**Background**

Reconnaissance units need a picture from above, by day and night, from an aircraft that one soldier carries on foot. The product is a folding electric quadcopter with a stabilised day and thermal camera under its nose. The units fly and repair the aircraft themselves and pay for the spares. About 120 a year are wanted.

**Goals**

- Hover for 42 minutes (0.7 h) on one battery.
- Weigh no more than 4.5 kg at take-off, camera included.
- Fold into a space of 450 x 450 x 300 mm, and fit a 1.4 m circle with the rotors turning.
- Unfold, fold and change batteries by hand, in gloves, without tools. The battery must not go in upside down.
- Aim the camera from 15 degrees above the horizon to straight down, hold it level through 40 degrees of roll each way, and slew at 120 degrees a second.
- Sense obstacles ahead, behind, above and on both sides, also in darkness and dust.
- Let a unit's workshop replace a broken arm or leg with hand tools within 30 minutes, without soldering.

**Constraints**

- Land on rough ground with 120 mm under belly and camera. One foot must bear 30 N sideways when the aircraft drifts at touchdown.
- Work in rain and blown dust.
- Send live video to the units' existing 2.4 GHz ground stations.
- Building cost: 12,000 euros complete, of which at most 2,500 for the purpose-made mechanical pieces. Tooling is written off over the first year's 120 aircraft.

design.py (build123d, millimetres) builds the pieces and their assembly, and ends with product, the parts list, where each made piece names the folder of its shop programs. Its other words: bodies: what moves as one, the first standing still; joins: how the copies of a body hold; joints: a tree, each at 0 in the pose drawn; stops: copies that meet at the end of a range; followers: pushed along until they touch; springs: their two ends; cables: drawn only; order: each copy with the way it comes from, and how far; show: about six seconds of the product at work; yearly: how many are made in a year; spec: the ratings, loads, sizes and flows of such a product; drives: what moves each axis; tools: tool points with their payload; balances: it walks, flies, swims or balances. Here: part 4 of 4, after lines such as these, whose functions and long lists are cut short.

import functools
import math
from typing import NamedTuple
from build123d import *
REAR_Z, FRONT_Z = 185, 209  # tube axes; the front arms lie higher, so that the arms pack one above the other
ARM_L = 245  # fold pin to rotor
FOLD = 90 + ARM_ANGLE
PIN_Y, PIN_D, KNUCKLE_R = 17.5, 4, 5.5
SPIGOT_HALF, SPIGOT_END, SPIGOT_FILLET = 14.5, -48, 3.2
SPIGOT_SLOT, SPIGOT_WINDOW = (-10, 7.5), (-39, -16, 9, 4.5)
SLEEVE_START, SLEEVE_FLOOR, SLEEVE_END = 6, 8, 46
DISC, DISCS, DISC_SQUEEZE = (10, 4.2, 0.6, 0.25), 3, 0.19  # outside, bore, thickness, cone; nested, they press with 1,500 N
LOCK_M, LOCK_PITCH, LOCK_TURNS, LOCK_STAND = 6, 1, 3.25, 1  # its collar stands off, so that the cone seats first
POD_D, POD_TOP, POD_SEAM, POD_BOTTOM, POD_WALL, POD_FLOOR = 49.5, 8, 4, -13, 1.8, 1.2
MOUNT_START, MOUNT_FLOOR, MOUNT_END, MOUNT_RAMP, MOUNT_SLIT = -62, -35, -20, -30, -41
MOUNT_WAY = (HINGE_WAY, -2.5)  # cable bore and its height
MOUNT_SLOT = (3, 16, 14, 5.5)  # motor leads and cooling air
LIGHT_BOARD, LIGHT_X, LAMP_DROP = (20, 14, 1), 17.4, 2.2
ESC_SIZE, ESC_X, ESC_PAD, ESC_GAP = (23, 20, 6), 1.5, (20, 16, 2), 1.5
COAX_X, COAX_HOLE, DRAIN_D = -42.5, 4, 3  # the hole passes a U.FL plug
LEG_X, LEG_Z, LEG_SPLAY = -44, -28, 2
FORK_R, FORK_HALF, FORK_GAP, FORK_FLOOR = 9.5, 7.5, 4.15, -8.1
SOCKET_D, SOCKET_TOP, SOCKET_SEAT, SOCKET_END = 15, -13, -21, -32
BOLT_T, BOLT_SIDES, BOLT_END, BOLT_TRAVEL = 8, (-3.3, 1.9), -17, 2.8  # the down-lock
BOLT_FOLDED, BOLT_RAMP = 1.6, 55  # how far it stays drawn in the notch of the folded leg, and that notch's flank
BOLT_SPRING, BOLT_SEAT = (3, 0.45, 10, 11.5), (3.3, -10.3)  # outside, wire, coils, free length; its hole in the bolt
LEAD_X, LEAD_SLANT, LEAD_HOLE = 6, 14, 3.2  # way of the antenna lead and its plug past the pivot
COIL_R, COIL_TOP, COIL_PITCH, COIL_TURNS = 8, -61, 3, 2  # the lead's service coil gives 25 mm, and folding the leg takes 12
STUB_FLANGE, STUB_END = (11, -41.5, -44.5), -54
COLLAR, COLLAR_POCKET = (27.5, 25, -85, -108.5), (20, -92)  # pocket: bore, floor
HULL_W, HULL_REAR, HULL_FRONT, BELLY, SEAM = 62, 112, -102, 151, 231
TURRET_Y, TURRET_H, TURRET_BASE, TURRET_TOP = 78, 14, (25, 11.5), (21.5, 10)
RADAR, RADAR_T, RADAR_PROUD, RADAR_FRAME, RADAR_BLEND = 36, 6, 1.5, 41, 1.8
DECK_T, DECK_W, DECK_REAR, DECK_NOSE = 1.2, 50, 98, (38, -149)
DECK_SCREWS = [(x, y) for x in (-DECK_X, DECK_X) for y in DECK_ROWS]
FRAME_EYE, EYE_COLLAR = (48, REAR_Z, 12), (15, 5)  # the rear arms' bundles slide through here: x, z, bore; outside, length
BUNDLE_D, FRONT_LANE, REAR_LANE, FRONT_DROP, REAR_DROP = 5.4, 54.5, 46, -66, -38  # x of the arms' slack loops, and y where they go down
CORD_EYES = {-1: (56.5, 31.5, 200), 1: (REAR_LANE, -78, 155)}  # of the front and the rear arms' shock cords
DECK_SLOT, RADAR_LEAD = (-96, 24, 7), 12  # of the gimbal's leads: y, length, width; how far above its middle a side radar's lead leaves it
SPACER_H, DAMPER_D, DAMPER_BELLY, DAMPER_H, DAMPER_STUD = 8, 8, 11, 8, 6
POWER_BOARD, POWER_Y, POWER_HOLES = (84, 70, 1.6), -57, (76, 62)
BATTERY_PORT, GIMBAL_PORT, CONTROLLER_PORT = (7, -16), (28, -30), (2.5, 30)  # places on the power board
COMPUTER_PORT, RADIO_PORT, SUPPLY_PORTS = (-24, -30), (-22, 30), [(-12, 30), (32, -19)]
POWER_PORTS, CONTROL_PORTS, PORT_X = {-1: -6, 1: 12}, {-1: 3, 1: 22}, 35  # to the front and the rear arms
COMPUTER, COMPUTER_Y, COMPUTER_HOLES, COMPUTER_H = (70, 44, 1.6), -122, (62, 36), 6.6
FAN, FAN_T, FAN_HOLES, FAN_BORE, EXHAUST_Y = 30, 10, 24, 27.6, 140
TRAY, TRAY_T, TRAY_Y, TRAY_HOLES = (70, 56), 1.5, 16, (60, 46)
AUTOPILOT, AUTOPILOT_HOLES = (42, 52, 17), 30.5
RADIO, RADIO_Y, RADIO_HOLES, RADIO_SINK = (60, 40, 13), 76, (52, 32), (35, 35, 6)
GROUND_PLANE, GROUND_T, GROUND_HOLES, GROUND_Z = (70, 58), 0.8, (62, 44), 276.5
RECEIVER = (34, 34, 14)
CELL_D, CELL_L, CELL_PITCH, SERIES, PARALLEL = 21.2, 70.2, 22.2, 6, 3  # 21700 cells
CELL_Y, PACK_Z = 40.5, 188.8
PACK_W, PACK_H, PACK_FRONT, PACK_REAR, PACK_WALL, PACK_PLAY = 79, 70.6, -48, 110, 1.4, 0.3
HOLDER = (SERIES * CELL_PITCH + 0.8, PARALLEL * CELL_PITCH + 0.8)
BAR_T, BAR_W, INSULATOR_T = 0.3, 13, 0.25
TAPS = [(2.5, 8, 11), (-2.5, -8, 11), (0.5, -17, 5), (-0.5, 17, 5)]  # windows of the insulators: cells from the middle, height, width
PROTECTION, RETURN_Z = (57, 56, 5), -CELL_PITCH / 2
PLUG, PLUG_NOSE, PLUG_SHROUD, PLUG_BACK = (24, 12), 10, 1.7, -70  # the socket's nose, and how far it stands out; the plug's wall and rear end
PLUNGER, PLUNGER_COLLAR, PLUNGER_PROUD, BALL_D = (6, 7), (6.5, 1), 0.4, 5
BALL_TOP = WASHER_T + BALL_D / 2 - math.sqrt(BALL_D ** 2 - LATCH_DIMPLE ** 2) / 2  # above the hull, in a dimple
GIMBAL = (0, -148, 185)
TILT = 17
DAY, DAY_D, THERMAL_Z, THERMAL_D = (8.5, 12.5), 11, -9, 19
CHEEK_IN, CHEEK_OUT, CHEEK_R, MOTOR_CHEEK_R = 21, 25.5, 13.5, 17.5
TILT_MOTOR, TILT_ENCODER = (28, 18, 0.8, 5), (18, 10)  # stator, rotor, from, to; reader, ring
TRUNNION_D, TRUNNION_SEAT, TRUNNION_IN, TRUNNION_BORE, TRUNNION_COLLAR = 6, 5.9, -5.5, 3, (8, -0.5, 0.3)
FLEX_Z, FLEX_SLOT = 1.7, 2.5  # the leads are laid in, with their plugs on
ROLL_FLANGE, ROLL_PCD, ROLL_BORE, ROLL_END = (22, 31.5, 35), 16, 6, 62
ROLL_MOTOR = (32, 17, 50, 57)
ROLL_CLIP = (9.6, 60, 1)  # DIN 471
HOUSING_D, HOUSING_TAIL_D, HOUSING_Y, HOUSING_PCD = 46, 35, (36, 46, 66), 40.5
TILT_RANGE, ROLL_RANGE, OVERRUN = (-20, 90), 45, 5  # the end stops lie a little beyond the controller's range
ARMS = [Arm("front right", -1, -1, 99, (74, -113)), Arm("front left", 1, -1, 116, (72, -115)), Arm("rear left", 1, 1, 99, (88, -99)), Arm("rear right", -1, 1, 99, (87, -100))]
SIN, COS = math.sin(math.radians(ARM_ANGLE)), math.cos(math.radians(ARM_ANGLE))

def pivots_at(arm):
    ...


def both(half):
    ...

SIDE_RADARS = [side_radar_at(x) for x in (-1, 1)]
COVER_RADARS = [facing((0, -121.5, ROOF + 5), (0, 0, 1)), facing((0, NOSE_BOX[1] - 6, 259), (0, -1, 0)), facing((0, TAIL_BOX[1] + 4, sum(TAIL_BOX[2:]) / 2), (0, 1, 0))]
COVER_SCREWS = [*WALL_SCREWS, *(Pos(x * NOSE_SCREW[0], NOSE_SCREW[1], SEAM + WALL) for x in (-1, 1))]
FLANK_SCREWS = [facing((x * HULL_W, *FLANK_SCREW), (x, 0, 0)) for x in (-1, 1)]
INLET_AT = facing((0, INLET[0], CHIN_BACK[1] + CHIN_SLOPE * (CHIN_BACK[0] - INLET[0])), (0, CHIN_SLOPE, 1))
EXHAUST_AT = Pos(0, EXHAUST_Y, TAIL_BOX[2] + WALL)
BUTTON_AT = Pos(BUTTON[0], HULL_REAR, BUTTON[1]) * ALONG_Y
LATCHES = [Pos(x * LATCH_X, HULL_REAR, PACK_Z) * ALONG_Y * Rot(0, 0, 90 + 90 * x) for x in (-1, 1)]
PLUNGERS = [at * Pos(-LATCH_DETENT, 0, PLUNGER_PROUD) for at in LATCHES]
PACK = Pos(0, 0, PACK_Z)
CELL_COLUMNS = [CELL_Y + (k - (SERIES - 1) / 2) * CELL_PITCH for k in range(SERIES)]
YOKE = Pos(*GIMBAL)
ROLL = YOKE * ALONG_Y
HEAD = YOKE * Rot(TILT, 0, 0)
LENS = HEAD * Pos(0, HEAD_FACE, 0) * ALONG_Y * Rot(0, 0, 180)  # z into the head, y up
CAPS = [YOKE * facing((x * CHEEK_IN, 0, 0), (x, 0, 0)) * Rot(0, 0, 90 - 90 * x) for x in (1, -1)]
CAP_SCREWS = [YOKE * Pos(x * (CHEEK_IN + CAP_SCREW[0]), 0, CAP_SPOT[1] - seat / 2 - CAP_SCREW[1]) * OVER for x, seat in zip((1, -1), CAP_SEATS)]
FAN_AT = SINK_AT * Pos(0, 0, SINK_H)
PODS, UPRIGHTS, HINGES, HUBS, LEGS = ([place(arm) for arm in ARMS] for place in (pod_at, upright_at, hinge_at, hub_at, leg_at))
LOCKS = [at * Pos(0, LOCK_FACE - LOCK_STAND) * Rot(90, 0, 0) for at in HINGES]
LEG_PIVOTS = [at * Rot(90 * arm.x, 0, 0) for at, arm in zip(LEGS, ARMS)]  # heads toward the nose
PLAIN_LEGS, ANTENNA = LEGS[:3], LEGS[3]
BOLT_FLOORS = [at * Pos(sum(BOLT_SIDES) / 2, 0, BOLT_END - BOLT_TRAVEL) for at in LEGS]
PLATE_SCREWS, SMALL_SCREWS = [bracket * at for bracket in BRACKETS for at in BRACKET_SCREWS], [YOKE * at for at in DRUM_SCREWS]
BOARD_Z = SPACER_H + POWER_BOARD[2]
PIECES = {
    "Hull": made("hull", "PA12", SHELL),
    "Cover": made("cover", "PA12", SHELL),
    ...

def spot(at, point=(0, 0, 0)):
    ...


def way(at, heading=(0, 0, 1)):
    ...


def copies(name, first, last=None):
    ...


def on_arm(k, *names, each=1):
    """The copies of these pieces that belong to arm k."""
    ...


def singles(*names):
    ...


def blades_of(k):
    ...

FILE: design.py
def shin_of(k):
    return on_arm(k, "Leg tube", "Foot") if k < len(PLAIN_LEGS) else singles("Antenna stub", "Antenna housing", "Antenna collar", "Dipole", "Radome", "Antenna foot")


BODY = Location()
PX, NX, PY, NY, PZ, NZ = (1, 0, 0), (-1, 0, 0), (0, 1, 0), (0, -1, 0), (0, 0, 1), (0, 0, -1)
HULL_INSERTS = copies("Hull insert", 1, len(DECK_SCREWS) + 8)  # under the deck; then four of the gimbal, two of the latches and two of the plug
CELLS = copies("Cell", 1, SERIES * PARALLEL)
BAR_COLUMNS = [*((f"Wide bus bar-{k + 1}", (k, k + 1)) for k in range(SERIES - 1)), ("End bus bar-1", (0,)), ("End bus bar-2", (SERIES - 1,))]

# ---- What moves as one
BODIES = {
    "frame": ["Hull-1"],
    "fan": ["Fan rotor-1"], "exhaust fan": ["Fan rotor-2"],
    "battery": [*singles("Battery case", "Battery cap", "Protection board", "Pack socket"), *on_arm(0, "Cell holder", "Pack insulator", each=2), *CELLS, *(bar for bar, _ in BAR_COLUMNS)],
    "right latch": ["Battery latch-1"], "left latch": ["Battery latch-2"], "right detent": ["Plunger ball-1"], "left detent": ["Plunger ball-2"],
    "yoke": [*singles("Yoke", "Roll shaft", "Roll rotor", "Roll encoder ring", "Roll circlip", "Motor cap", "Tilt cap", "Tilt spring", "Tilt stator", "Tilt encoder reader"), *copies("Yoke screw", 1, 3),
             *on_arm(0, "Roll inner ring", "Tilt cap screw", "Tilt outer ring", each=2), *copies("Small screw", 1, 4)],
    "head": [*singles("Head shell", "Lens plate", "Tilt rotor", "Tilt encoder ring", "Thermal window", "Thermal core", "Head sensor board", "Heat spreader", "Core pad"),
             *on_arm(0, "Trunnion", "Tilt inner ring", "Head screw", "Day window", "Day camera", "Balance weight", each=2)]}
for k, arm in enumerate(ARMS):
    BODIES |= {
        f"{arm.name} arm": [*on_arm(k, "Hinge sleeve", "Locating screw", "Sleeve screw", "Sleeve nut", "Arm tube", "Motor mount", "Mount set screw", "Speed controller", "Thermal pad", "Slot sleeve", "Pod cup",
                                    "Light window", "Light board", "Motor base", "Motor windings", "Leg bracket", "Friction washer", "Thrust washer"),
                            *on_arm(k, "Hinge bush", "Pinch screw", "Pinch nut", "Cup screw", "Motor bearing", "Lock plate", "Plate screw", each=2),
                            *on_arm(k, "Motor screw", each=4), *on_arm(k, "Cable liner", each=3), f"Hinge liner-{2 * k + 2}"],
        f"{arm.name} lock": on_arm(k, "Lock screw"),
        f"{arm.name} rotor": [*on_arm(k, "Motor bell", "Hub", "Top link"), *on_arm(k, "Hub screw", "Pivot bush", "Slip washer", "Wave washer", "Blade screw", "Blade nut", each=2)],
        **{f"{arm.name} blade {n + 1}": [blade] for n, blade in enumerate(blades_of(k))},
        f"{arm.name} leg": [*on_arm(k, "Leg socket", "Leg bush", "Leg screw", "Leg nut", "Bolt spring"), *shin_of(k)],
        f"{arm.name} bolt": on_arm(k, "Leg bolt")}
BODIES[f"{ARMS[3].name} arm"].append("Antenna lead sleeve-1")


# ---- Joins
def joined(how, base, *names):
    return [[name, base, how] for name in names]


# Screws in metal threads without a lock nut, and the set screws, go in with medium threadlocker, which has no join
# Radars and the gimbal controller are glued with foam tape, light boards with silicone, and can be prised off; seats of bearings and rings have retaining compound.
# The arm tubes go into their clamps wet with sealant, which keeps carbon and aluminium from corroding.
JOINS = [
    *joined("press", "Hull-1", *HULL_INSERTS, *copies("Cover insert", 1, 8), *copies("Plunger", 1, 2)),
    *joined("glue", "Hull-1", *copies("Radar", 1, 2), *copies("Bay pad", 1, 2), "Gasket-1"), *joined("glue", "Cover-1", *copies("Radar", 3, 5), "Fan frame-2"),
    *joined("glue", "Ground plane-1", "Satellite receiver-1"), *joined("glue", "Video computer-1", "Heat sink-1"), *joined("glue", "Radio-1", "Radio heat sink-1"),
    *joined("glue", "Battery case-1", "Battery cap-1"), *joined("glue", "Protection board-1", *copies("Cell holder", 1, 2)), ["Pack socket-1", "Protection board-1", "solder"],
    ["Pack insulator-1", "Wide bus bar-3", "glue"], ["Pack insulator-2", "Wide bus bar-2", "glue"],
    *joined("glue", "Cell holder-1", *CELLS), *joined("glue", "Cell holder-2", *CELLS),
    *([bar, CELLS[column * PARALLEL + row], "weld"] for bar, columns in BAR_COLUMNS for column in columns for row in range(PARALLEL)),
    *joined("glue", "Antenna stub-1", "Leg socket-4", "Antenna housing-1"), *joined("glue", "Antenna collar-1", "Antenna housing-1", "Dipole-1", "Radome-1"),
    *joined("press", "Radome-1", "Antenna foot-1"), *joined("press", "Motor mount-4", "Antenna lead sleeve-1"),
    *joined("glue", "Roll housing-1", *copies("Roll outer ring", 1, 2), *singles("Roll stator", "Roll encoder reader", "Gimbal controller", "Roll stop pin")),
    *joined("glue", "Roll shaft-1", *copies("Roll inner ring", 1, 2), "Roll rotor-1", "Roll encoder ring-1"),
    *joined("press", "Head shell-1", *copies("Trunnion", 1, 2)), *joined("glue", "Heat spreader-1", "Head shell-1", *copies("Balance weight", 1, 2)),
    *joined("press", "Yoke-1", "Motor cap-1", "Tilt cap-1"), *joined("glue", "Motor cap-1", "Tilt outer ring-1", "Tilt stator-1"), ["Gimbal boot-1", "Roll housing-1", "press"],
    ["Tilt rotor-1", "Trunnion-1", "glue"], ["Tilt encoder reader-1", "Tilt cap-1", "glue"], ["Tilt encoder ring-1", "Trunnion-2", "glue"],
    *joined("glue", "Lens plate-1", *on_arm(0, "Day window", "Day camera", each=2), "Thermal window-1", "Thermal core-1"), *joined("glue", "Thermal core-1", "Head sensor board-1", "Core pad-1")]
for k in range(len(ARMS)):
    base, sleeve, tube, mount, cup, socket = on_arm(k, "Hinge base", "Hinge sleeve", "Arm tube", "Motor mount", "Pod cup", "Leg socket")
    JOINS += [*joined("press", sleeve, *on_arm(k, "Hinge bush", each=2)), *joined("clamp", tube, sleeve, mount), *joined("glue", sleeve, *on_arm(k, "Friction washer", "Thrust washer")),
              *joined("glue", f"Leg bracket-{k + 1}", *on_arm(k, "Lock plate", each=2)),
              [*on_arm(k, "Thermal pad", "Speed controller"), "glue"], [*on_arm(k, "Slot sleeve"), mount, "glue"],
              *joined("glue", cup, *on_arm(k, "Light window", "Light board")), *joined("press", base, *on_arm(k, "Lock keeper")),
              *([liner, seat, "glue"] for liner, seat in zip([*on_arm(k, "Hinge liner", each=2), *on_arm(k, "Cable liner", each=3)], (base, sleeve, sleeve, mount, mount)))]
    if k < len(PLAIN_LEGS):
        shin, foot = shin_of(k)
        JOINS += [[shin, socket, "glue"], [foot, shin, "press"]]


# ---- Joints
def joint(name, kind, on, moves, at, heading=PZ, **more):
    return {"name": name, "type": kind, "on": on, "moves": moves, "at": spot(at), "axis": way(at, heading), **more}


def ready_to_fold(name):
    return {f"{name} lock": LOCK_OPEN, f"{name} leg": LEG_FOLD, f"{name} bolt": BOLT_FOLDED}


LOCK_OPEN, LEG_FOLD, BLADE_SWING, LATCH_OPEN = 360 * LOCK_TURNS, 90 + LEG_SPLAY, 125, 90
JOINTS = [
    joint("gimbal roll", "hinge", "frame", "yoke", ROLL, range=[-ROLL_RANGE, ROLL_RANGE]),
    joint("gimbal tilt", "hinge", "yoke", "head", YOKE, PX, range=[end - TILT for end in TILT_RANGE]),
    joint("fan", "hinge", "frame", "fan", FAN_AT), joint("exhaust fan", "hinge", "frame", "exhaust fan", EXHAUST_AT),
    joint("battery", "slide", "frame", "battery", PACK, PY, range=[0, HULL_REAR - PACK_FRONT + 5], comes_out=True, after={"right latch": LATCH_OPEN, "left latch": LATCH_OPEN})]
STOPS = [{"joint": "battery", "at": 0, "between": ["Battery case-1", "Bay pad-1"]}]
FOLLOWERS, SPRINGS = [], []
DRIVES = [
    {"joint": "gimbal roll", "by": ["Roll stator-1", "Roll rotor-1"], "rated": 0.04, "peak": 0.08, "speed": 120},
    {"joint": "gimbal tilt", "by": ["Tilt stator-1", "Tilt rotor-1"], "rated": 0.012, "peak": 0.024, "speed": 120},
    *({"joint": name, "by": on_arm(n, "Fan frame", "Fan rotor"), "rated": 0.0003, "peak": 0.0006, "speed": 54000} for n, name in enumerate(("fan", "exhaust fan")))]
for n, side in enumerate(("right", "left")):  # a latch leaves its detents, shut and open, at 8 to 11 N on its rib
    latch, ball = on_arm(n, "Battery latch", "Plunger ball")
    JOINTS += [joint(f"{side} latch", "hinge", "frame", f"{side} latch", LATCHES[n], range=[0, LATCH_OPEN], holds_by=[ball, latch]),
               joint(f"{side} detent", "slide", "frame", f"{side} detent", PLUNGERS[n], NZ, range=[0, round(BALL_TOP - PLUNGER_PROUD, 2)])]
    STOPS += [{"joint": f"{side} latch", "at": end, "between": [latch, "Hull-1"]} for end in (0, LATCH_OPEN)]
    FOLLOWERS.append({"joint": f"{side} detent", "between": [ball, latch], "toward": -1})
for k, arm in enumerate(ARMS):
    name, rear = arm.name, arm.name.replace("front", "rear")
    base, sleeve, lock, keeper, drag = on_arm(k, "Hinge base", "Hinge sleeve", "Lock screw", "Lock keeper", "Drag tip")
    plate, socket, bolt, spring = f"Lock plate-{2 * k + 1}", *on_arm(k, "Leg socket", "Leg bolt", "Bolt spring")
    first = ready_to_fold(name) | (ready_to_fold(rear) | {f"{rear} fold": FOLD} if arm.y < 0 else {})
    JOINTS += [
        joint(f"{name} lock", "screw", "frame", f"{name} lock", LOCKS[k], range=[0, LOCK_OPEN], pitch=LOCK_PITCH, holds_by=[drag, lock]),
        joint(f"{name} fold", "hinge", "frame", f"{name} arm", HINGES[k] * Pos(0, PIN_Y), range=[0, FOLD], after=first, lifted=True, holds_by=[f"Friction washer-{k + 1}", base]),
        joint(f"{name} rotor", "hinge", f"{name} arm", f"{name} rotor", HUBS[k], (0, 0, arm.hand)),
        joint(f"{name} leg", "hinge", f"{name} arm", f"{name} leg", LEGS[k], PY, range=[0, LEG_FOLD], after={f"{name} bolt": BOLT_TRAVEL}, lifted=True, holds_by=[bolt, plate]),
        joint(f"{name} bolt", "slide", f"{name} leg", f"{name} bolt", BOLT_FLOORS[k], NZ, range=[0, BOLT_TRAVEL])]
    SPRINGS.append({"copy": spring, "from": [f"{name} leg", spot(BOLT_FLOORS[k])], "to": [f"{name} bolt", spot(LEGS[k], (sum(BOLT_SIDES) / 2, 0, BOLT_SEAT[1]))]})
    # A blade swings BLADE_SWING each way from straight out; its range begins where it lies nested in the other
    for n, (at, turned, blade) in enumerate(zip(pivots_at(arm), arm.blades, blades_of(k))):
        JOINTS.append(joint(f"{name} blade {n + 1}", "hinge", f"{name} rotor", f"{name} blade {n + 1}", at, NZ if turned > 0 else PZ, range=[0, abs(turned) + BLADE_SWING],
                            holds_by=[f"Wave washer-{2 * k + n + 1}", blade]))
    STOPS += [*({"joint": f"{name} fold", "at": end, "between": [sleeve, base]} for end in (0, FOLD)), {"joint": f"{name} lock", "at": 0, "between": [lock, sleeve]},
              {"joint": f"{name} lock", "at": LOCK_OPEN, "between": [lock, keeper]},
              {"joint": f"{name} bolt", "at": 0, "between": [bolt, plate]}, {"joint": f"{name} bolt", "at": BOLT_TRAVEL, "between": [bolt, socket]},
              *({"joint": f"{name} leg", "at": end, "between": [socket, plate]} for end in (0, LEG_FOLD))]
    DRIVES.append({"joint": f"{name} rotor", "by": on_arm(k, "Motor windings", "Motor bell"), "rated": 0.45, "peak": 0.6, "speed": 30000})


# ---- Order of assembly
def step(names, at=BODY, heading=PZ, travel=30):
    return {"put": names if isinstance(names, list) else [names], "from": way(at, heading), "travel": travel}


def bent_step(names, at, *moves):
    """Straight moves, from its place outward."""
    return {"put": names, "path": [[round(b - a, 3) for a, b in zip(spot(at), spot(at, move))] for move in moves]}


def each_of(name, places, first=1, heading=PZ, travel=30):
    return [step(f"{name}-{first + n}", at, heading, travel) for n, at in enumerate(places)]


def aside(name, start, steps, at=BODY, heading=PZ, travel=60):
    """A sub-assembly, built on its first piece and then put in."""
    return [{"group": name, "steps": [{"put": [start]}, *steps]}, step(f"@{name}", at, heading, travel)]


def leg_steps(k):
    at, pivot = LEGS[k], LEG_PIVOTS[k]
    socket, spring, bolt, bush, screw, nut = on_arm(k, "Leg socket", "Bolt spring", "Leg bolt", "Leg bush", "Leg screw", "Leg nut")
    return [step(on_arm(k, "Lock plate", each=2), PODS[k], NZ), *each_of("Plate screw", PLATE_SCREWS[2 * k:2 * k + 2], 2 * k + 1), step(bolt, at, NZ), step(bush, pivot),
            step(spring, at, NZ), step(socket, at, NZ, 40), step(screw, pivot), step(nut, pivot, NZ), *(step(piece, at, NZ, 90) for piece in shin_of(k))]


def arm_steps(k):
    name, pod, upright = ARMS[k].name, PODS[k], UPRIGHTS[k]
    two = functools.partial(on_arm, k, each=2)
    (sleeve, mount, cup), liners = on_arm(k, "Hinge sleeve", "Motor mount", "Pod cup"), [*two("Hinge liner"), *on_arm(k, "Cable liner", each=3)]
    washers = on_arm(k, "Friction washer", "Thrust washer")
    steps = [
        step(liners[3], pod, NX, 40), step(liners[4], pod, PX, 60), step(on_arm(k, "Slot sleeve"), pod),
        step([*on_arm(k, "Motor base", "Motor windings", "Motor bell"), *two("Motor bearing")], pod), step(on_arm(k, "Motor screw", each=4), pod, NZ),
        step(on_arm(k, "Arm tube"), pod, NX, 40), step(on_arm(k, "Mount set screw"), pod), *([step("Antenna lead sleeve-1", pod, NZ)] if k == 3 else []),
        *aside(f"{name} cup", cup, [step(on_arm(k, "Light window"), pod, NZ), *(step(piece, pod) for piece in on_arm(k, "Light board", "Speed controller", "Thermal pad"))], pod, NZ),
        step(two("Cup screw"), pod, NZ),
        step(two("Pinch screw"), pod), step(on_arm(k, "Leg bracket"), pod, NZ), step(two("Pinch nut"), pod, NZ, 40), *leg_steps(k),
        *aside(f"{name} sleeve", sleeve, [step(piece, upright, heading, 50) for piece, heading in zip([*two("Hinge bush"), *washers, *liners[1:3]], (PZ, NZ, PZ, NZ, NX, PX))], pod, NX),
        step(on_arm(k, "Locating screw", "Sleeve screw"), upright), step(on_arm(k, "Sleeve nut"), upright, NZ)]
    return [step(liners[0], upright, PX), *aside(f"{name} arm", mount, steps, upright, PX), step(on_arm(k, "Hinge pin"), upright, PZ, 40),
            *(step(piece, upright, NZ, 15) for piece in [*on_arm(k, "Hinge follower"), *on_arm(k, "Hinge spring", each=DISCS), *on_arm(k, "Pin washer", "Pin nut")]),
            step(on_arm(k, "Lock screw"), LOCKS[k]), step(on_arm(k, "Lock keeper"), upright), step(on_arm(k, "Drag screw", "Drag tip"), upright)]


def propeller_steps(k):
    at, two = HUBS[k], functools.partial(on_arm, k, each=2)
    steps = [step(two("Pivot bush"), at), step(two("Slip washer"), at), *(step(blade, at) for blade in blades_of(k)[::-ARMS[k].hand]), step(two("Wave washer"), at),
             step(on_arm(k, "Top link"), at), step(two("Blade screw"), at), step(two("Blade nut"), at, NZ)]
    return [*aside(f"{ARMS[k].name} propeller", f"Hub-{k + 1}", steps, at), step(two("Hub screw"), at)]


def gimbal_steps():
    lining = [bent_step(["Heat spreader-1"], HEAD, (0, -4.4, 2.4), (0, -45, 0)), *(bent_step([weight], HEAD, (0, -3, -3), (0, -45, 0)) for weight in copies("Balance weight", 1, 2))]
    steps = [*(step([f"Roll outer ring-{n}", f"Roll inner ring-{n}"], ROLL, PZ, 40) for n in (1, 2)), step("Roll stop pin-1", ROLL, NZ), step("Roll shaft-1", ROLL, NZ, 40),
             step(["Roll stator-1", "Roll rotor-1"], ROLL), step(["Roll encoder reader-1", "Roll encoder ring-1"], ROLL), step("Roll circlip-1", ROLL), step("Gimbal plate-1", ROLL),
             step(copies("Housing screw", 1, 4), ROLL), step("Gimbal controller-1", ROLL), step("Yoke-1", ROLL, NZ), step(copies("Yoke screw", 1, 3), ROLL, NZ, 50),
             *each_of("Small screw", SMALL_SCREWS), *aside("head", "Head shell-1", lining, ROLL, NZ)]
    caps = [("Motor cap-1", [], "Tilt stator-1", "Tilt rotor-1"), ("Tilt cap-1", ["Tilt spring-1"], "Tilt encoder reader-1", "Tilt encoder ring-1")]
    for n, (at, (cap, springs, fixed, turning)) in enumerate(zip(CAPS, caps), 1):
        inside = [*springs, [f"Tilt outer ring-{n}", f"Tilt inner ring-{n}"], fixed]
        steps += [*aside(f"trunnion {n}", f"Trunnion-{n}", [step(turning, at)], at, PZ, 30), *aside(f"tilt cap {n}", cap, [step(names, at, NZ) for names in inside], at, PZ, 30),
                  step(f"Tilt cap screw-{n}", CAP_SCREWS[n - 1])]
    optics = [step([*copies("Day window", 1, 2), "Thermal window-1"], LENS, NZ), step([*copies("Day camera", 1, 2), "Thermal core-1"], LENS), step("Head sensor board-1", LENS),
              step("Core pad-1", LENS, NY)]
    steps += [*aside("optics", "Lens plate-1", optics, LENS, NZ), step(copies("Head screw", 1, 2), LENS, NZ)]
    return [step("Gimbal boot-1", ROLL, NZ, 100), step(copies("Gimbal damper", 1, 4), ROLL, NZ, 100), *aside("gimbal", "Roll housing-1", steps, ROLL, NZ, 110), step(copies("Damper screw", 5, 8), ROLL, NZ, 100)]


def deck_steps():
    autopilot = aside("autopilot", "Autopilot tray-1", [step("Flight controller-1"), step(copies("Autopilot screw", 1, 4), heading=NZ)])
    steps = [step(copies("Spacer", 1, 8)), step(copies("Spacer screw", 1, 8), heading=NZ), step(["Power board-1", "Video computer-1"]), step(copies("Board screw", 1, 8)),
             step("Heat sink-1"), step(["Fan frame-1", "Fan rotor-1"]), step(copies("Fan screw", 1, 4)), step("Radio-1"), step(copies("Radio screw", 1, 4), heading=NZ),
             step("Radio heat sink-1"), step(copies("Damper", 1, 4)), step(copies("Damper nut", 1, 4), heading=NZ), *autopilot, step(copies("Damper screw", 1, 4))]
    plug = aside("plug", "Bay plug-1", [step(copies("Plug grommet", 1, 2), heading=PY), step(copies("Pivot bush", 11, 12), heading=PY)])  # it hangs on the power board's leads
    return [*plug, *aside("deck", "Deck-1", steps), step(copies("Deck screw", 1, len(DECK_SCREWS)), travel=50),
            step(copies("Latch washer", 3, 4), heading=PY, travel=190), step(copies("Plug screw", 1, 2), heading=PY, travel=190)]


def cover_steps():
    steps = [*each_of("Radar", COVER_RADARS, 3), {"group": "receiver", "steps": [{"put": ["Ground plane-1"]}, step("Satellite receiver-1")]},
             bent_step(["@receiver"], BODY, (0, 0, -20), (0, -10, 0), (0, 0, -60)),
             step(copies("Ground plane screw", 1, 4), heading=NZ, travel=60), step("Safety button-1", BUTTON_AT, PZ, 80), step("Button nut-1", BUTTON_AT, NZ),
             bent_step(["Fan frame-2", "Fan rotor-2"], BODY, (0, 0, 9), (0, -60, 0), (0, 0, -40))]
    return [step("Gasket-1"), *aside("cover", "Cover-1", steps), *each_of("Cover screw", COVER_SCREWS, travel=50)]


def battery_steps():
    bars = [bar for bar, _ in BAR_COLUMNS]
    block_steps = [step(CELLS, heading=NX), step("Cell holder-2", heading=NX), step(bars[0:5:2], heading=PX), step([*bars[1:5:2], *bars[5:]], heading=NX),
                   step("Pack insulator-1", heading=PX), step("Pack insulator-2", heading=NX), *aside("protection", "Protection board-1", [step("Pack socket-1", heading=NY)], heading=NY)]
    steps = [*aside("cells", "Cell holder-1", block_steps, heading=PY, travel=160), step("Battery cap-1", heading=PY)]
    latch = [copies("Pivot bush", 9, 10), copies("Slip washer", 9, 10), copies("Battery latch", 1, 2), copies("Latch washer", 1, 2), copies("Latch screw", 1, 2)]
    return [*aside("battery", "Battery case-1", steps, heading=PY, travel=230), *(step(names, heading=PY) for names in latch)]


ORDER = [
    {"put": ["Hull-1"]}, step(HULL_INSERTS[:-8]), step(HULL_INSERTS[-8:-4], heading=NY, travel=100), step(HULL_INSERTS[-4:-2], heading=PY),
    *each_of("Cover insert", COVER_SCREWS), *each_of("Radar", SIDE_RADARS), *each_of("Flank screw", FLANK_SCREWS), step("Inlet filter-1", INLET_AT, NZ, 10),
    step(HULL_INSERTS[-2:], heading=PY, travel=190), step(copies("Bay pad", 1, 2), heading=PY, travel=190), step(on_arm(0, "Plunger", "Plunger ball", each=2), heading=PY),
    *each_of("Hinge base", HINGES, heading=PX, travel=60), *(step(on_arm(k, "Shoulder screw", each=4), at) for k, at in enumerate(UPRIGHTS)),
    *(s for k in range(len(ARMS)) for s in arm_steps(k)), *gimbal_steps(), *deck_steps(), *cover_steps(), *battery_steps(), *(s for k in range(len(ARMS)) for s in propeller_steps(k))]


# ---- Cables
def lead(d, colour, *runs):
    """A run is a body, a place on it, and points with their headings in that place's frame."""
    return {"d": d, "finish": f"{colour} rubber", "through": [[body, spot(at, point), way(at, heading)] for body, at, *stations in runs for point, heading in stations]}


def wired(d, colour, *stations):
    return lead(d, colour, ("frame", BODY, *stations))


def port(x, y):
    return (x, POWER_Y + y, BOARD_TOP), PZ


def through_arm(k, across, high):
    """One lane along the slack loop, and through shoulder, hinge and tube. Folding draws 39 mm from the loop, and a shock cord draws it back."""
    arm = ARMS[k]
    loop = [((arm.x * x + across, y, z + high), (arm.x * hx, hy, hz)) for (x, y, z), (hx, hy, hz) in SLACK_LOOPS[arm.y]]
    return [("frame", BODY, *loop), ("frame", PODS[k], ((SPIGOT_END - 2 - ARM_L, across, high), PX), ((SPIGOT_SLOT[0] - 4 - ARM_L, across, high), PX)),
            (f"{arm.name} arm", PODS[k], ((SLEEVE_FLOOR - ARM_L, across, high), PX))]


def arm_leads(k):
    arm, body, pod = ARMS[k], f"{ARMS[k].name} arm", PODS[k]
    esc_back, esc_z, way_z = ESC_X - ESC_SIZE[0] / 2, POD_SEAM - ESC_GAP - ESC_SIZE[2] / 2, MOUNT_WAY[1]
    lamp_z = POD_BOTTOM + POD_FLOOR + LIGHT_BOARD[1] / 2 - LAMP_DROP
    lanes = [(2, "red", POWER_PORTS[arm.y] + 2.5, 1, 0), (2, "black", POWER_PORTS[arm.y] - 2.5, -1, 0),
             (1.2, "white", CONTROL_PORTS[arm.y] - 0.9, 0, 1.3), (1.2, "grey", CONTROL_PORTS[arm.y] + 0.9, 0, -1.3)]
    leads = []
    for d, colour, port_y, across, high in lanes:
        x, y, channel = arm.x * PORT_X, POWER_Y + port_y, arm.x * (PORT_X + 2 * ARCH)
        hull = [port(x, port_y), ((x, y, ARCH_Z), PZ), ((x + arm.x * ARCH, y, ARCH_Z + ARCH), (arm.x, 0, 0)), ((channel, y, ARCH_Z), NZ)]
        end = [((0, 0, lamp_z), PX), ((LIGHT_X, 0, lamp_z), PX)] if colour == "grey" else [((esc_back, across, esc_z + high - 1), PX)]
        leads.append(lead(d, colour, ("frame", BODY, *hull), *through_arm(k, across, high), (body, pod, ((MOUNT_FLOOR, across, way_z + high), PX), ((MOUNT_END, across, way_z + high), PX), *end)))
    for x, colour in zip((-1.2, 1.3, 3.8), ("black", "yellow", "red")):
        leads.append(lead(2.2, colour, (body, pod, ((x, ESC_SIZE[1] / 2, esc_z - 1), PY), ((x, MOUNT_SLOT[1], POD_SEAM + 2), PZ), ((x, MOUNT_SLOT[1], POD_TOP + 7.5), PZ))))
    # A springy polyurethane jacket: the bundle slides through the liners as one, and crosses the folded hinge in an arc of 17.5 mm about its pin.
    jacket = lead(BUNDLE_D, "black", *through_arm(k, 0, 0))
    # The cord is knotted through a closed eye, and rides on the jacket with a nylon ring. Its 2 to 3 N are too little to kink it.
    ring, eye = (Vector(arm.x * x, y, z) for x, y, z in (CORD_RINGS[arm.y], CORD_EYES[arm.y]))
    pull, through = (eye - ring).normalized(), Vector(-arm.x * arm.y, 0, 0)
    beside = eye - 4.5 * (pull + through)
    return [*leads, jacket, wired(1.5, "black", (tuple(ring), tuple(beside - ring)), (tuple(beside), tuple(pull)), (tuple(eye), tuple(through)))]


def antenna_lead():
    """It joins the rear right bundle. Below the sleeve that grips it, it slides freely through the leg, out of its coil and back."""
    name, edge, slant = ARMS[3].name, -RADIO[0] / 2, (-math.tan(math.radians(LEAD_SLANT)), 0, -1)
    angles = [math.radians(90 * n) for n in range(4 * COIL_TURNS + 1)]
    coil = [((COIL_R * math.cos(a), COIL_R * math.sin(a), COIL_TOP - COIL_PITCH * n / 4), (-math.sin(a), math.cos(a), -0.06)) for n, a in enumerate(angles)]
    spoke, bottom = 0.3 * COIL_R, COIL_TOP - COIL_PITCH * COIL_TURNS
    return lead(1.1, "tan", ("frame", BODY, ((edge, RADIO_Y - 14, SEAM + 7), NX), ((-DECK_W + 6, RADIO_Y - 28, SEAM + 7), NY), ((-DECK_W + 2, REAR_DROP + 8, SEAM + 7), NY),
                             ((-DECK_W + 1, REAR_DROP - 3, SEAM - 2), NZ)), *through_arm(3, 1.2, -1.6),
                (f"{name} arm", PODS[3], ((COAX_X - 6, 0, -3), PX), ((COAX_X, 0, -9), NZ), ((COAX_X, 0, LEG_Z + 13), NZ), ((LEG_X + LEAD_X + 0.8, 0, LEG_Z), NZ)),
                (f"{name} leg", ANTENNA, ((LEAD_X, 0, FORK_FLOOR), slant), ((2.2, 0, SOCKET_SEAT - 0.5), slant), ((0, 0, SOCKET_END), NZ), ((0, 0, STUB_END), NZ),
                 ((spoke, -spoke, COIL_TOP + 2), (1, -1, -0.5)), *coil, ((spoke, spoke, bottom - 2), (-1, -1, -0.5)), ((0, 0, COLLAR[2] + 12), NZ)))


def gimbal_flex(x, lane):
    """A lead from the controller through the roll shaft and along the yoke to a tilt cap."""
    return [("frame", YOKE, ((x * 5, HOUSING_Y[2] + 2, lane), (-x, 0, 0)), ((x, ROLL_END, lane), NY)),
            ("yoke", YOKE, ((x, ROLL_FLANGE[1], lane), NY), ((x * 4, 28, lane), (x, 0, 0)), ((x * 16, 28, lane), (x, 0, 0)), ((x * (CHEEK_IN + FLEX_Z), 21, lane), NY),
             ((x * (CHEEK_IN + FLEX_Z), (TILT_MOTOR if x > 0 else TILT_ENCODER)[0] / 2 + 0.5, lane), NY))]

def camera_flex(lane):
    """One of two round leads, a micro-coax for the video and a four-core for supply and data. Their plugs pass the head's and the roll shaft's bores."""
    x = -CHEEK_IN - FLEX_Z + lane
    return lead(0.8, "black", *gimbal_flex(-1, lane - 0.3), ("yoke", YOKE, ((x, 5.5, 4), (0, -0.5, 1)), ((x, 0, 7), NY), ((x, -7, 0), NZ), ((x, 0, -7), PY)),  # a loose turn for the tilt
                ("head", HEAD, ((x, 6.2, -2.8), PZ), ((x + 0.3, 3, lane), (0.3, -1, 0)), ((1.5 - CHEEK_IN, 0, lane), PX), ((-TRUNNION_IN - CHEEK_IN, 0, lane), PX),
                 ((-12, 5, -2), PY), ((-7.5, 10, -5), PX), ((-3 + lane, 6, -7), NY)))


def pack_leads():
    """A sleeved copper strap 10 x 0.8 from the cells' plus end and a tap from each column, taped down outside the insulators.
    From the minus end an insulated strap 30 x 0.4 runs back along the middle, between the two lower rows: there it cancels the cells' field at the compass."""
    side, face, back = CELL_L / 2 + BAR_T, CELL_Y - HOLDER[0] / 2, CELL_Y + HOLDER[0] / 2 + 1
    kinds = [(1.2, "red"), *[(0.6, "white")] * 6]
    taps = [(x, CELL_Y + x * cells * CELL_PITCH, z) for x, windows in ((-1, TAPS), (1, TAPS[:3])) for cells, z, _ in windows]
    thermistor = lead(0.6, "grey", ("battery", PACK, ((18, face, CELL_PITCH / 2), PY), ((18, CELL_COLUMNS[0] - 5, CELL_PITCH / 2 - 1.5), PY)))
    straps = [lead(d, colour, ("battery", PACK, ((x * side, y, z), (x * 0.4, -1, 0)), ((x * (side + 1.2), y - 5, z), NY), ((x * (side + 1.2), face + 2, z), NY),
                               ((x * (side - 4), face - 3, z), (-x, 0, 0)), ((x * PROTECTION[0] / 2, face - 3, z), (-x, 0, 0)))) for (d, colour), (x, y, z) in zip(kinds, taps)]
    minus = [((-CELL_L / 2, CELL_COLUMNS[-1] + BAR_W / 2), PY), ((-CELL_L / 2, back - 2.5), PY), ((2.5 - CELL_L / 2, back), PX), ((-3, back), PX), ((0, back - 3), NY), ((0, face), NY)]
    return [*straps, lead(0.6, "black", ("battery", PACK, *(((x, y, RETURN_Z), heading) for (x, y), heading in minus))), thermistor]


def service_loop(y, z, side, heading, quarters=4):
    """A loose coil under the roof, which lets the cover lie beside the hull while its plugs are made."""
    angles = [math.radians(90 * n) for n in range(quarters + 1)]
    return [((side * LOOP_R * math.cos(a), y + heading * LOOP_R * math.sin(a), z - 0.7 * n), (-side * math.sin(a), heading * math.cos(a), 0)) for n, a in enumerate(angles)]


def gimbal_lead(x, colour, *end):
    """From the controller's rim up through the deck's slot, to a socket that faces up."""
    return wired(2, colour, ((x * 8, CONTROLLER_Y - 2, GIMBAL[2] + 15.5), PZ), ((x * 8, -83, 215), (0, -0.5, 1)), ((x * 8, DECK_SLOT[0], SEAM - 1), PZ), ((x * 8, DECK_SLOT[0], LOOM_Z), PZ), *end)


SLACK_LOOPS = {  # of the left front and rear arms: points with their headings
    -1: [((FRONT_LANE, FRONT_DROP, 220), NZ), ((FRONT_LANE, FRONT_DROP, 193), NZ), ((FRONT_LANE, FRONT_DROP + 17, 176), PY), ((FRONT_LANE, -18, 176), PY), ((FRONT_LANE, -1.5, 192.5), PZ),
         ((FRONT_LANE, -18, FRONT_Z), NY), ((FRONT_LANE, -44.5, FRONT_Z), NY), ((61.7, -58.9, FRONT_Z), (COS, -SIN, 0))],
    1: [((REAR_LANE, REAR_DROP, 214), NZ), ((REAR_LANE, REAR_DROP, 178), NZ), ((REAR_LANE, REAR_DROP + 18, 160), PY), ((REAR_LANE, -6, 160), PY), ((47, 12, 172.5), (0, 0.35, 0.94)),
        ((FRAME_EYE[0], 30, REAR_Z), PY), ((FRAME_EYE[0], 39.6, REAR_Z), PY), ((55.2, 54, REAR_Z), (COS, SIN, 0))]}
CORD_RINGS, LOOP_R = {-1: SLACK_LOOPS[-1][4][0], 1: (REAR_LANE, REAR_DROP + 5, 165)}, 22
BOARD_TOP, ARCH, ARCH_Z, LOOM_Z = SEAM + BOARD_Z, 9, 252, 252
PILOT_FRONT, PILOT_BACK, PILOT_SIDE = TRAY_Y - AUTOPILOT[1] / 2, TRAY_Y + AUTOPILOT[1] / 2, AUTOPILOT[0] / 2
SOCKET_Z, RADIO_TOP, CONTROLLER_Y = BOARD_TOP + 4.2, SEAM + RADIO[2], GIMBAL[1] + HOUSING_Y[2] + 4

# Rails
#   21.6 V, 25.2 V full: pack, protection board, blind-mate plug, 10 AWG leads, power board; 18 A hovering, and 67 A with all four motors at full throttle on a full pack.
#     Cells (3 x 45 A), protection board (100 A, fuse 125 A), plug (120 A) and power board (90 A) all bear that. Four XT30 outlets with fine-stranded 16 AWG FEP leads, good for
#     15 A without end and 30 A for a minute, feed the 30 A speed controllers: 4.5 A hovering, 12 A at rated torque. Each controller limits its motor to 17 A, which is 0.6 N m.
#     In flight the pack never switches off; it reports its current, cells and heat to the flight controller, which throttles back or lands. It is charged through its socket.
#   12 V, 3 A: converter on the power board, behind fuse F1, which feeds nothing else; video computer 8 W, radio 6 W, gimbal 10 W at most, lamps. The computer feeds both fans.
#   5 V, twice 1.5 A: two converters, behind fuses F2 and F3, each through its own 1.5 A fuse, plug and lead to one of the flight controller's two supply sockets, on two
#     1 A contacts a pole. Either alone carries the 1.1 A of the controller and, through its limited outputs, five radars, the receiver and the button.
# Drivers and inputs
#   Rotor motors: three phase leads each from the speed controller in the pod, sensorless. Its signal comes from the flight controller, by a latched lead of its own to the power board.
#   Lamps: each through its own resistor on the power board, so that a shorted lead draws 67 mA. The flight controller switches the front and the rear pair; they are dark until it does.
#   Roll and tilt motors, both encoders and the head's sensor board: gimbal controller, all but the roll axis's own by leads through the roll shaft. Video goes on to the computer and the radio.
#   Radars, receiver, the pack's data pins and safety button: flight controller, which is set up over the radio. The button cuts all four motor signals; drawing the pack cuts every rail.
CABLES = [
    *pack_leads(),
    *(wired(5, colour, ((x, PLUG_BACK + 3, PACK_Z + PLUG[1] / 2), PZ), ((x, POWER_Y + BATTERY_PORT[1], SEAM + SPACER_H), PZ)) for x, colour in zip(both(BATTERY_PORT[0]), ("red", "black"))),
    wired(1.6, "white", ((0, PLUG_BACK + 3, PACK_Z + PLUG[1] / 2), PZ), ((0, -58, SEAM - 8), PZ), ((-8, -40, SEAM + 3.5), PY), ((-14, -24, SEAM + 3.5), PY), ((-16, -17, 244), PZ),
          ((-16, PILOT_FRONT, LOOM_Z), PY)),
    *(cable for k in range(len(ARMS)) for cable in arm_leads(k)), antenna_lead(),
    wired(2.2, "grey", port(*CONTROLLER_PORT), ((CONTROLLER_PORT[0], PILOT_FRONT - 6, LOOM_Z), PY), ((CONTROLLER_PORT[0], PILOT_FRONT, LOOM_Z), PY)),
    wired(2.2, "red", port(*SUPPLY_PORTS[0]), ((SUPPLY_PORTS[0][0], PILOT_FRONT - 9, LOOM_Z - 4), PY), ((SUPPLY_PORTS[0][0], PILOT_FRONT, LOOM_Z - 4), PY)),
    wired(2.2, "red", port(*SUPPLY_PORTS[1]), ((29, -61, 256), PY), ((14, PILOT_FRONT, LOOM_Z - 4), PY)),
    wired(2, "red", port(*COMPUTER_PORT), ((-27, -99, 256), NY), ((-31, COMPUTER_Y + 9, SOCKET_Z), NZ)),
    wired(2, "red", port(*RADIO_PORT), ((-26, -12, 256), PY), ((-26, 48, 256), PY), ((-24, RADIO_Y - 16, RADIO_TOP), NZ)),
    gimbal_lead(1, "red", ((18, -92, 261), PX), (port(*GIMBAL_PORT)[0], NZ)), gimbal_lead(-1, "blue", ((-19, -99, 262), NX), ((-31, COMPUTER_Y + 2, SOCKET_Z), NZ)),
    wired(2.4, "blue", ((31, COMPUTER_Y + 9, SOCKET_Z), PZ), ((27, -92, 266), PY), ((26, 40, 262), PY), ((24, RADIO_Y - 16, RADIO_TOP), NZ)),
    wired(1.6, "white", ((31, COMPUTER_Y + 2, SOCKET_Z), PZ), ((22, -98, 270), PY), ((12, -45, 266), PY), ((8, PILOT_FRONT, LOOM_Z), PY)),
    wired(1.2, "red", ((FAN / 2, COMPUTER_Y - 6, 257), PX), ((31, COMPUTER_Y - 7, SOCKET_Z), NZ)),
    wired(1.2, "red", ((-31, COMPUTER_Y - 7, SOCKET_Z), PZ), ((-33, -95, 272), PY), *service_loop(10, 280, -1, 1), ((-30, 95, 262), PY), ((-10, HULL_REAR + 2, 241), PY),
          ((-8, EXHAUST_Y - FAN / 2, 234), PY)),
    *(lead(1.6, "grey", ("frame", at, ((0, RADAR_LEAD, -RADAR_T), NZ), ((0, RADAR_LEAD, -RADAR_T - 2), NZ)),
           ("frame", BODY, ((x * 60, -8, 213), (-x * 0.4, 0, 1)), ((x * 55, -6, 229), PZ), ((x * 55, -3, 239), PZ), ((x * 44, 0, LOOM_Z - 2), (-x, 0, 0)), ((x * PILOT_SIDE, 0, LOOM_Z - 2), (-x, 0, 0))))
      for x, at in zip((-1, 1), SIDE_RADARS)),
    lead(1.6, "grey", ("frame", COVER_RADARS[0], ((0, 0, -RADAR_T), NZ)), ("frame", BODY, ((-2, -113, 274), PY), *service_loop(-55, 280, -1, 1), ((-6, PILOT_FRONT, LOOM_Z), PY))),
    lead(1.6, "grey", ("frame", COVER_RADARS[1], ((0, 0, -RADAR_T), NZ), ((0, 0, -RADAR_T - 6), NZ)), ("frame", BODY, ((-8, -140, 272), PY), *service_loop(-55, 275, -1, 1),
         ((-11, PILOT_FRONT, LOOM_Z), PY))),
    lead(1.6, "grey", ("frame", COVER_RADARS[2], ((0, 0, -RADAR_T), NZ)), ("frame", BODY, ((0, HULL_REAR + 4, LOOM_Z + 2), NY), *service_loop(80, 262, -1, -1), ((-6, PILOT_BACK, LOOM_Z), NY))),
    wired(2.4, "black", ((0, TURRET_Y - RECEIVER[1] / 2 + 5, GROUND_Z), NZ), *service_loop(82, 269, -1, 1, 6), ((3, PILOT_BACK, LOOM_Z), NY)),
    lead(1.6, "red", ("frame", BUTTON_AT, ((0, 0, -18), NZ)), ("frame", BODY, *service_loop(70, 257, 1, -1), ((11, PILOT_BACK, LOOM_Z), NY))),
    *(lead(0.4, "orange", ("frame", ROLL, ((x, 0, HOUSING_Y[2]), NZ), ((x, 0, end), NZ))) for x, end in ((-13, ROLL_CLIP[1]), *((x, ROLL_MOTOR[3]) for x in (11, 12.5, 14)))),
    *(lead(0.4, "orange", *gimbal_flex(1, lane)) for lane in (-0.5, 0, 0.5)),
    lead(0.5, "orange", *gimbal_flex(-1, 0.85), ("yoke", YOKE, ((-CHEEK_IN - FLEX_Z - 1.6, 7, 0.85), NX))), camera_flex(0.45), camera_flex(-0.45),
    *(lead(0.3, "orange", ("head", LENS, ((x, DAY[1], 17.5), PZ), ((x * 0.8, 6, 26), NY), ((x * 0.6, -1, 27.5), NY), ((x * 0.6, -4, 25), NZ))) for x in both(DAY[0]))]


def all_arms(part, value, arms=ARMS):
    return {f"{arm.name} {part}": value for arm in arms}


BLADES_OPEN = {f"{arm.name} blade {n + 1}": abs(turned) for arm in ARMS for n, turned in enumerate(arm.blades)}
product = {
    "name": "Folding reconnaissance quadcopter",
    "yearly": 120,
    "pieces": PIECES,
    "bodies": BODIES,
    "joins": JOINS,
    "joints": JOINTS,
    "stops": STOPS,
    "followers": FOLLOWERS,
    "springs": SPRINGS,
    "drives": DRIVES,
    "tools": [{"on": "Lens plate-1", "at": spot(LENS), "payload_kg": 0}],  # the cameras are its only load
    "balances": True,
    "cables": CABLES,
    "order": ORDER,
    "show": [
        {"move": BLADES_OPEN, "seconds": 0.8},
        {"move": all_arms("rotor", 720) | {"gimbal tilt": 70, "gimbal roll": -25, "fan": 1440, "exhaust fan": 1440}, "seconds": 1.2, "steady": True},
        {"move": all_arms("rotor", 1440) | {"gimbal tilt": -20, "gimbal roll": 25, "fan": 2880, "exhaust fan": 2880}, "seconds": 1.2, "steady": True},
        {"move": dict.fromkeys(BLADES_OPEN, 0) | all_arms("lock", LOCK_OPEN) | all_arms("bolt", BOLT_TRAVEL) | {"gimbal tilt": 0, "gimbal roll": 0}, "seconds": 0.8},
        {"move": all_arms("leg", LEG_FOLD), "seconds": 0.7},
        {"move": all_arms("fold", FOLD, ARMS[2:]) | all_arms("bolt", BOLT_FOLDED), "seconds": 0.9},
        {"move": all_arms("fold", FOLD, ARMS[:2]), "seconds": 0.9}],
    "spec": {"grams": 3400, "volts": 21.6, "watts": 420, "run_hours": 0.7,
             "loads": [{"on": f"Motor mount-{k + 1}", "newtons": 28, "way": way(at), "at": spot(at, (0, 0, POD_TOP))} for k, at in list(enumerate(PODS))[::2]]},
}
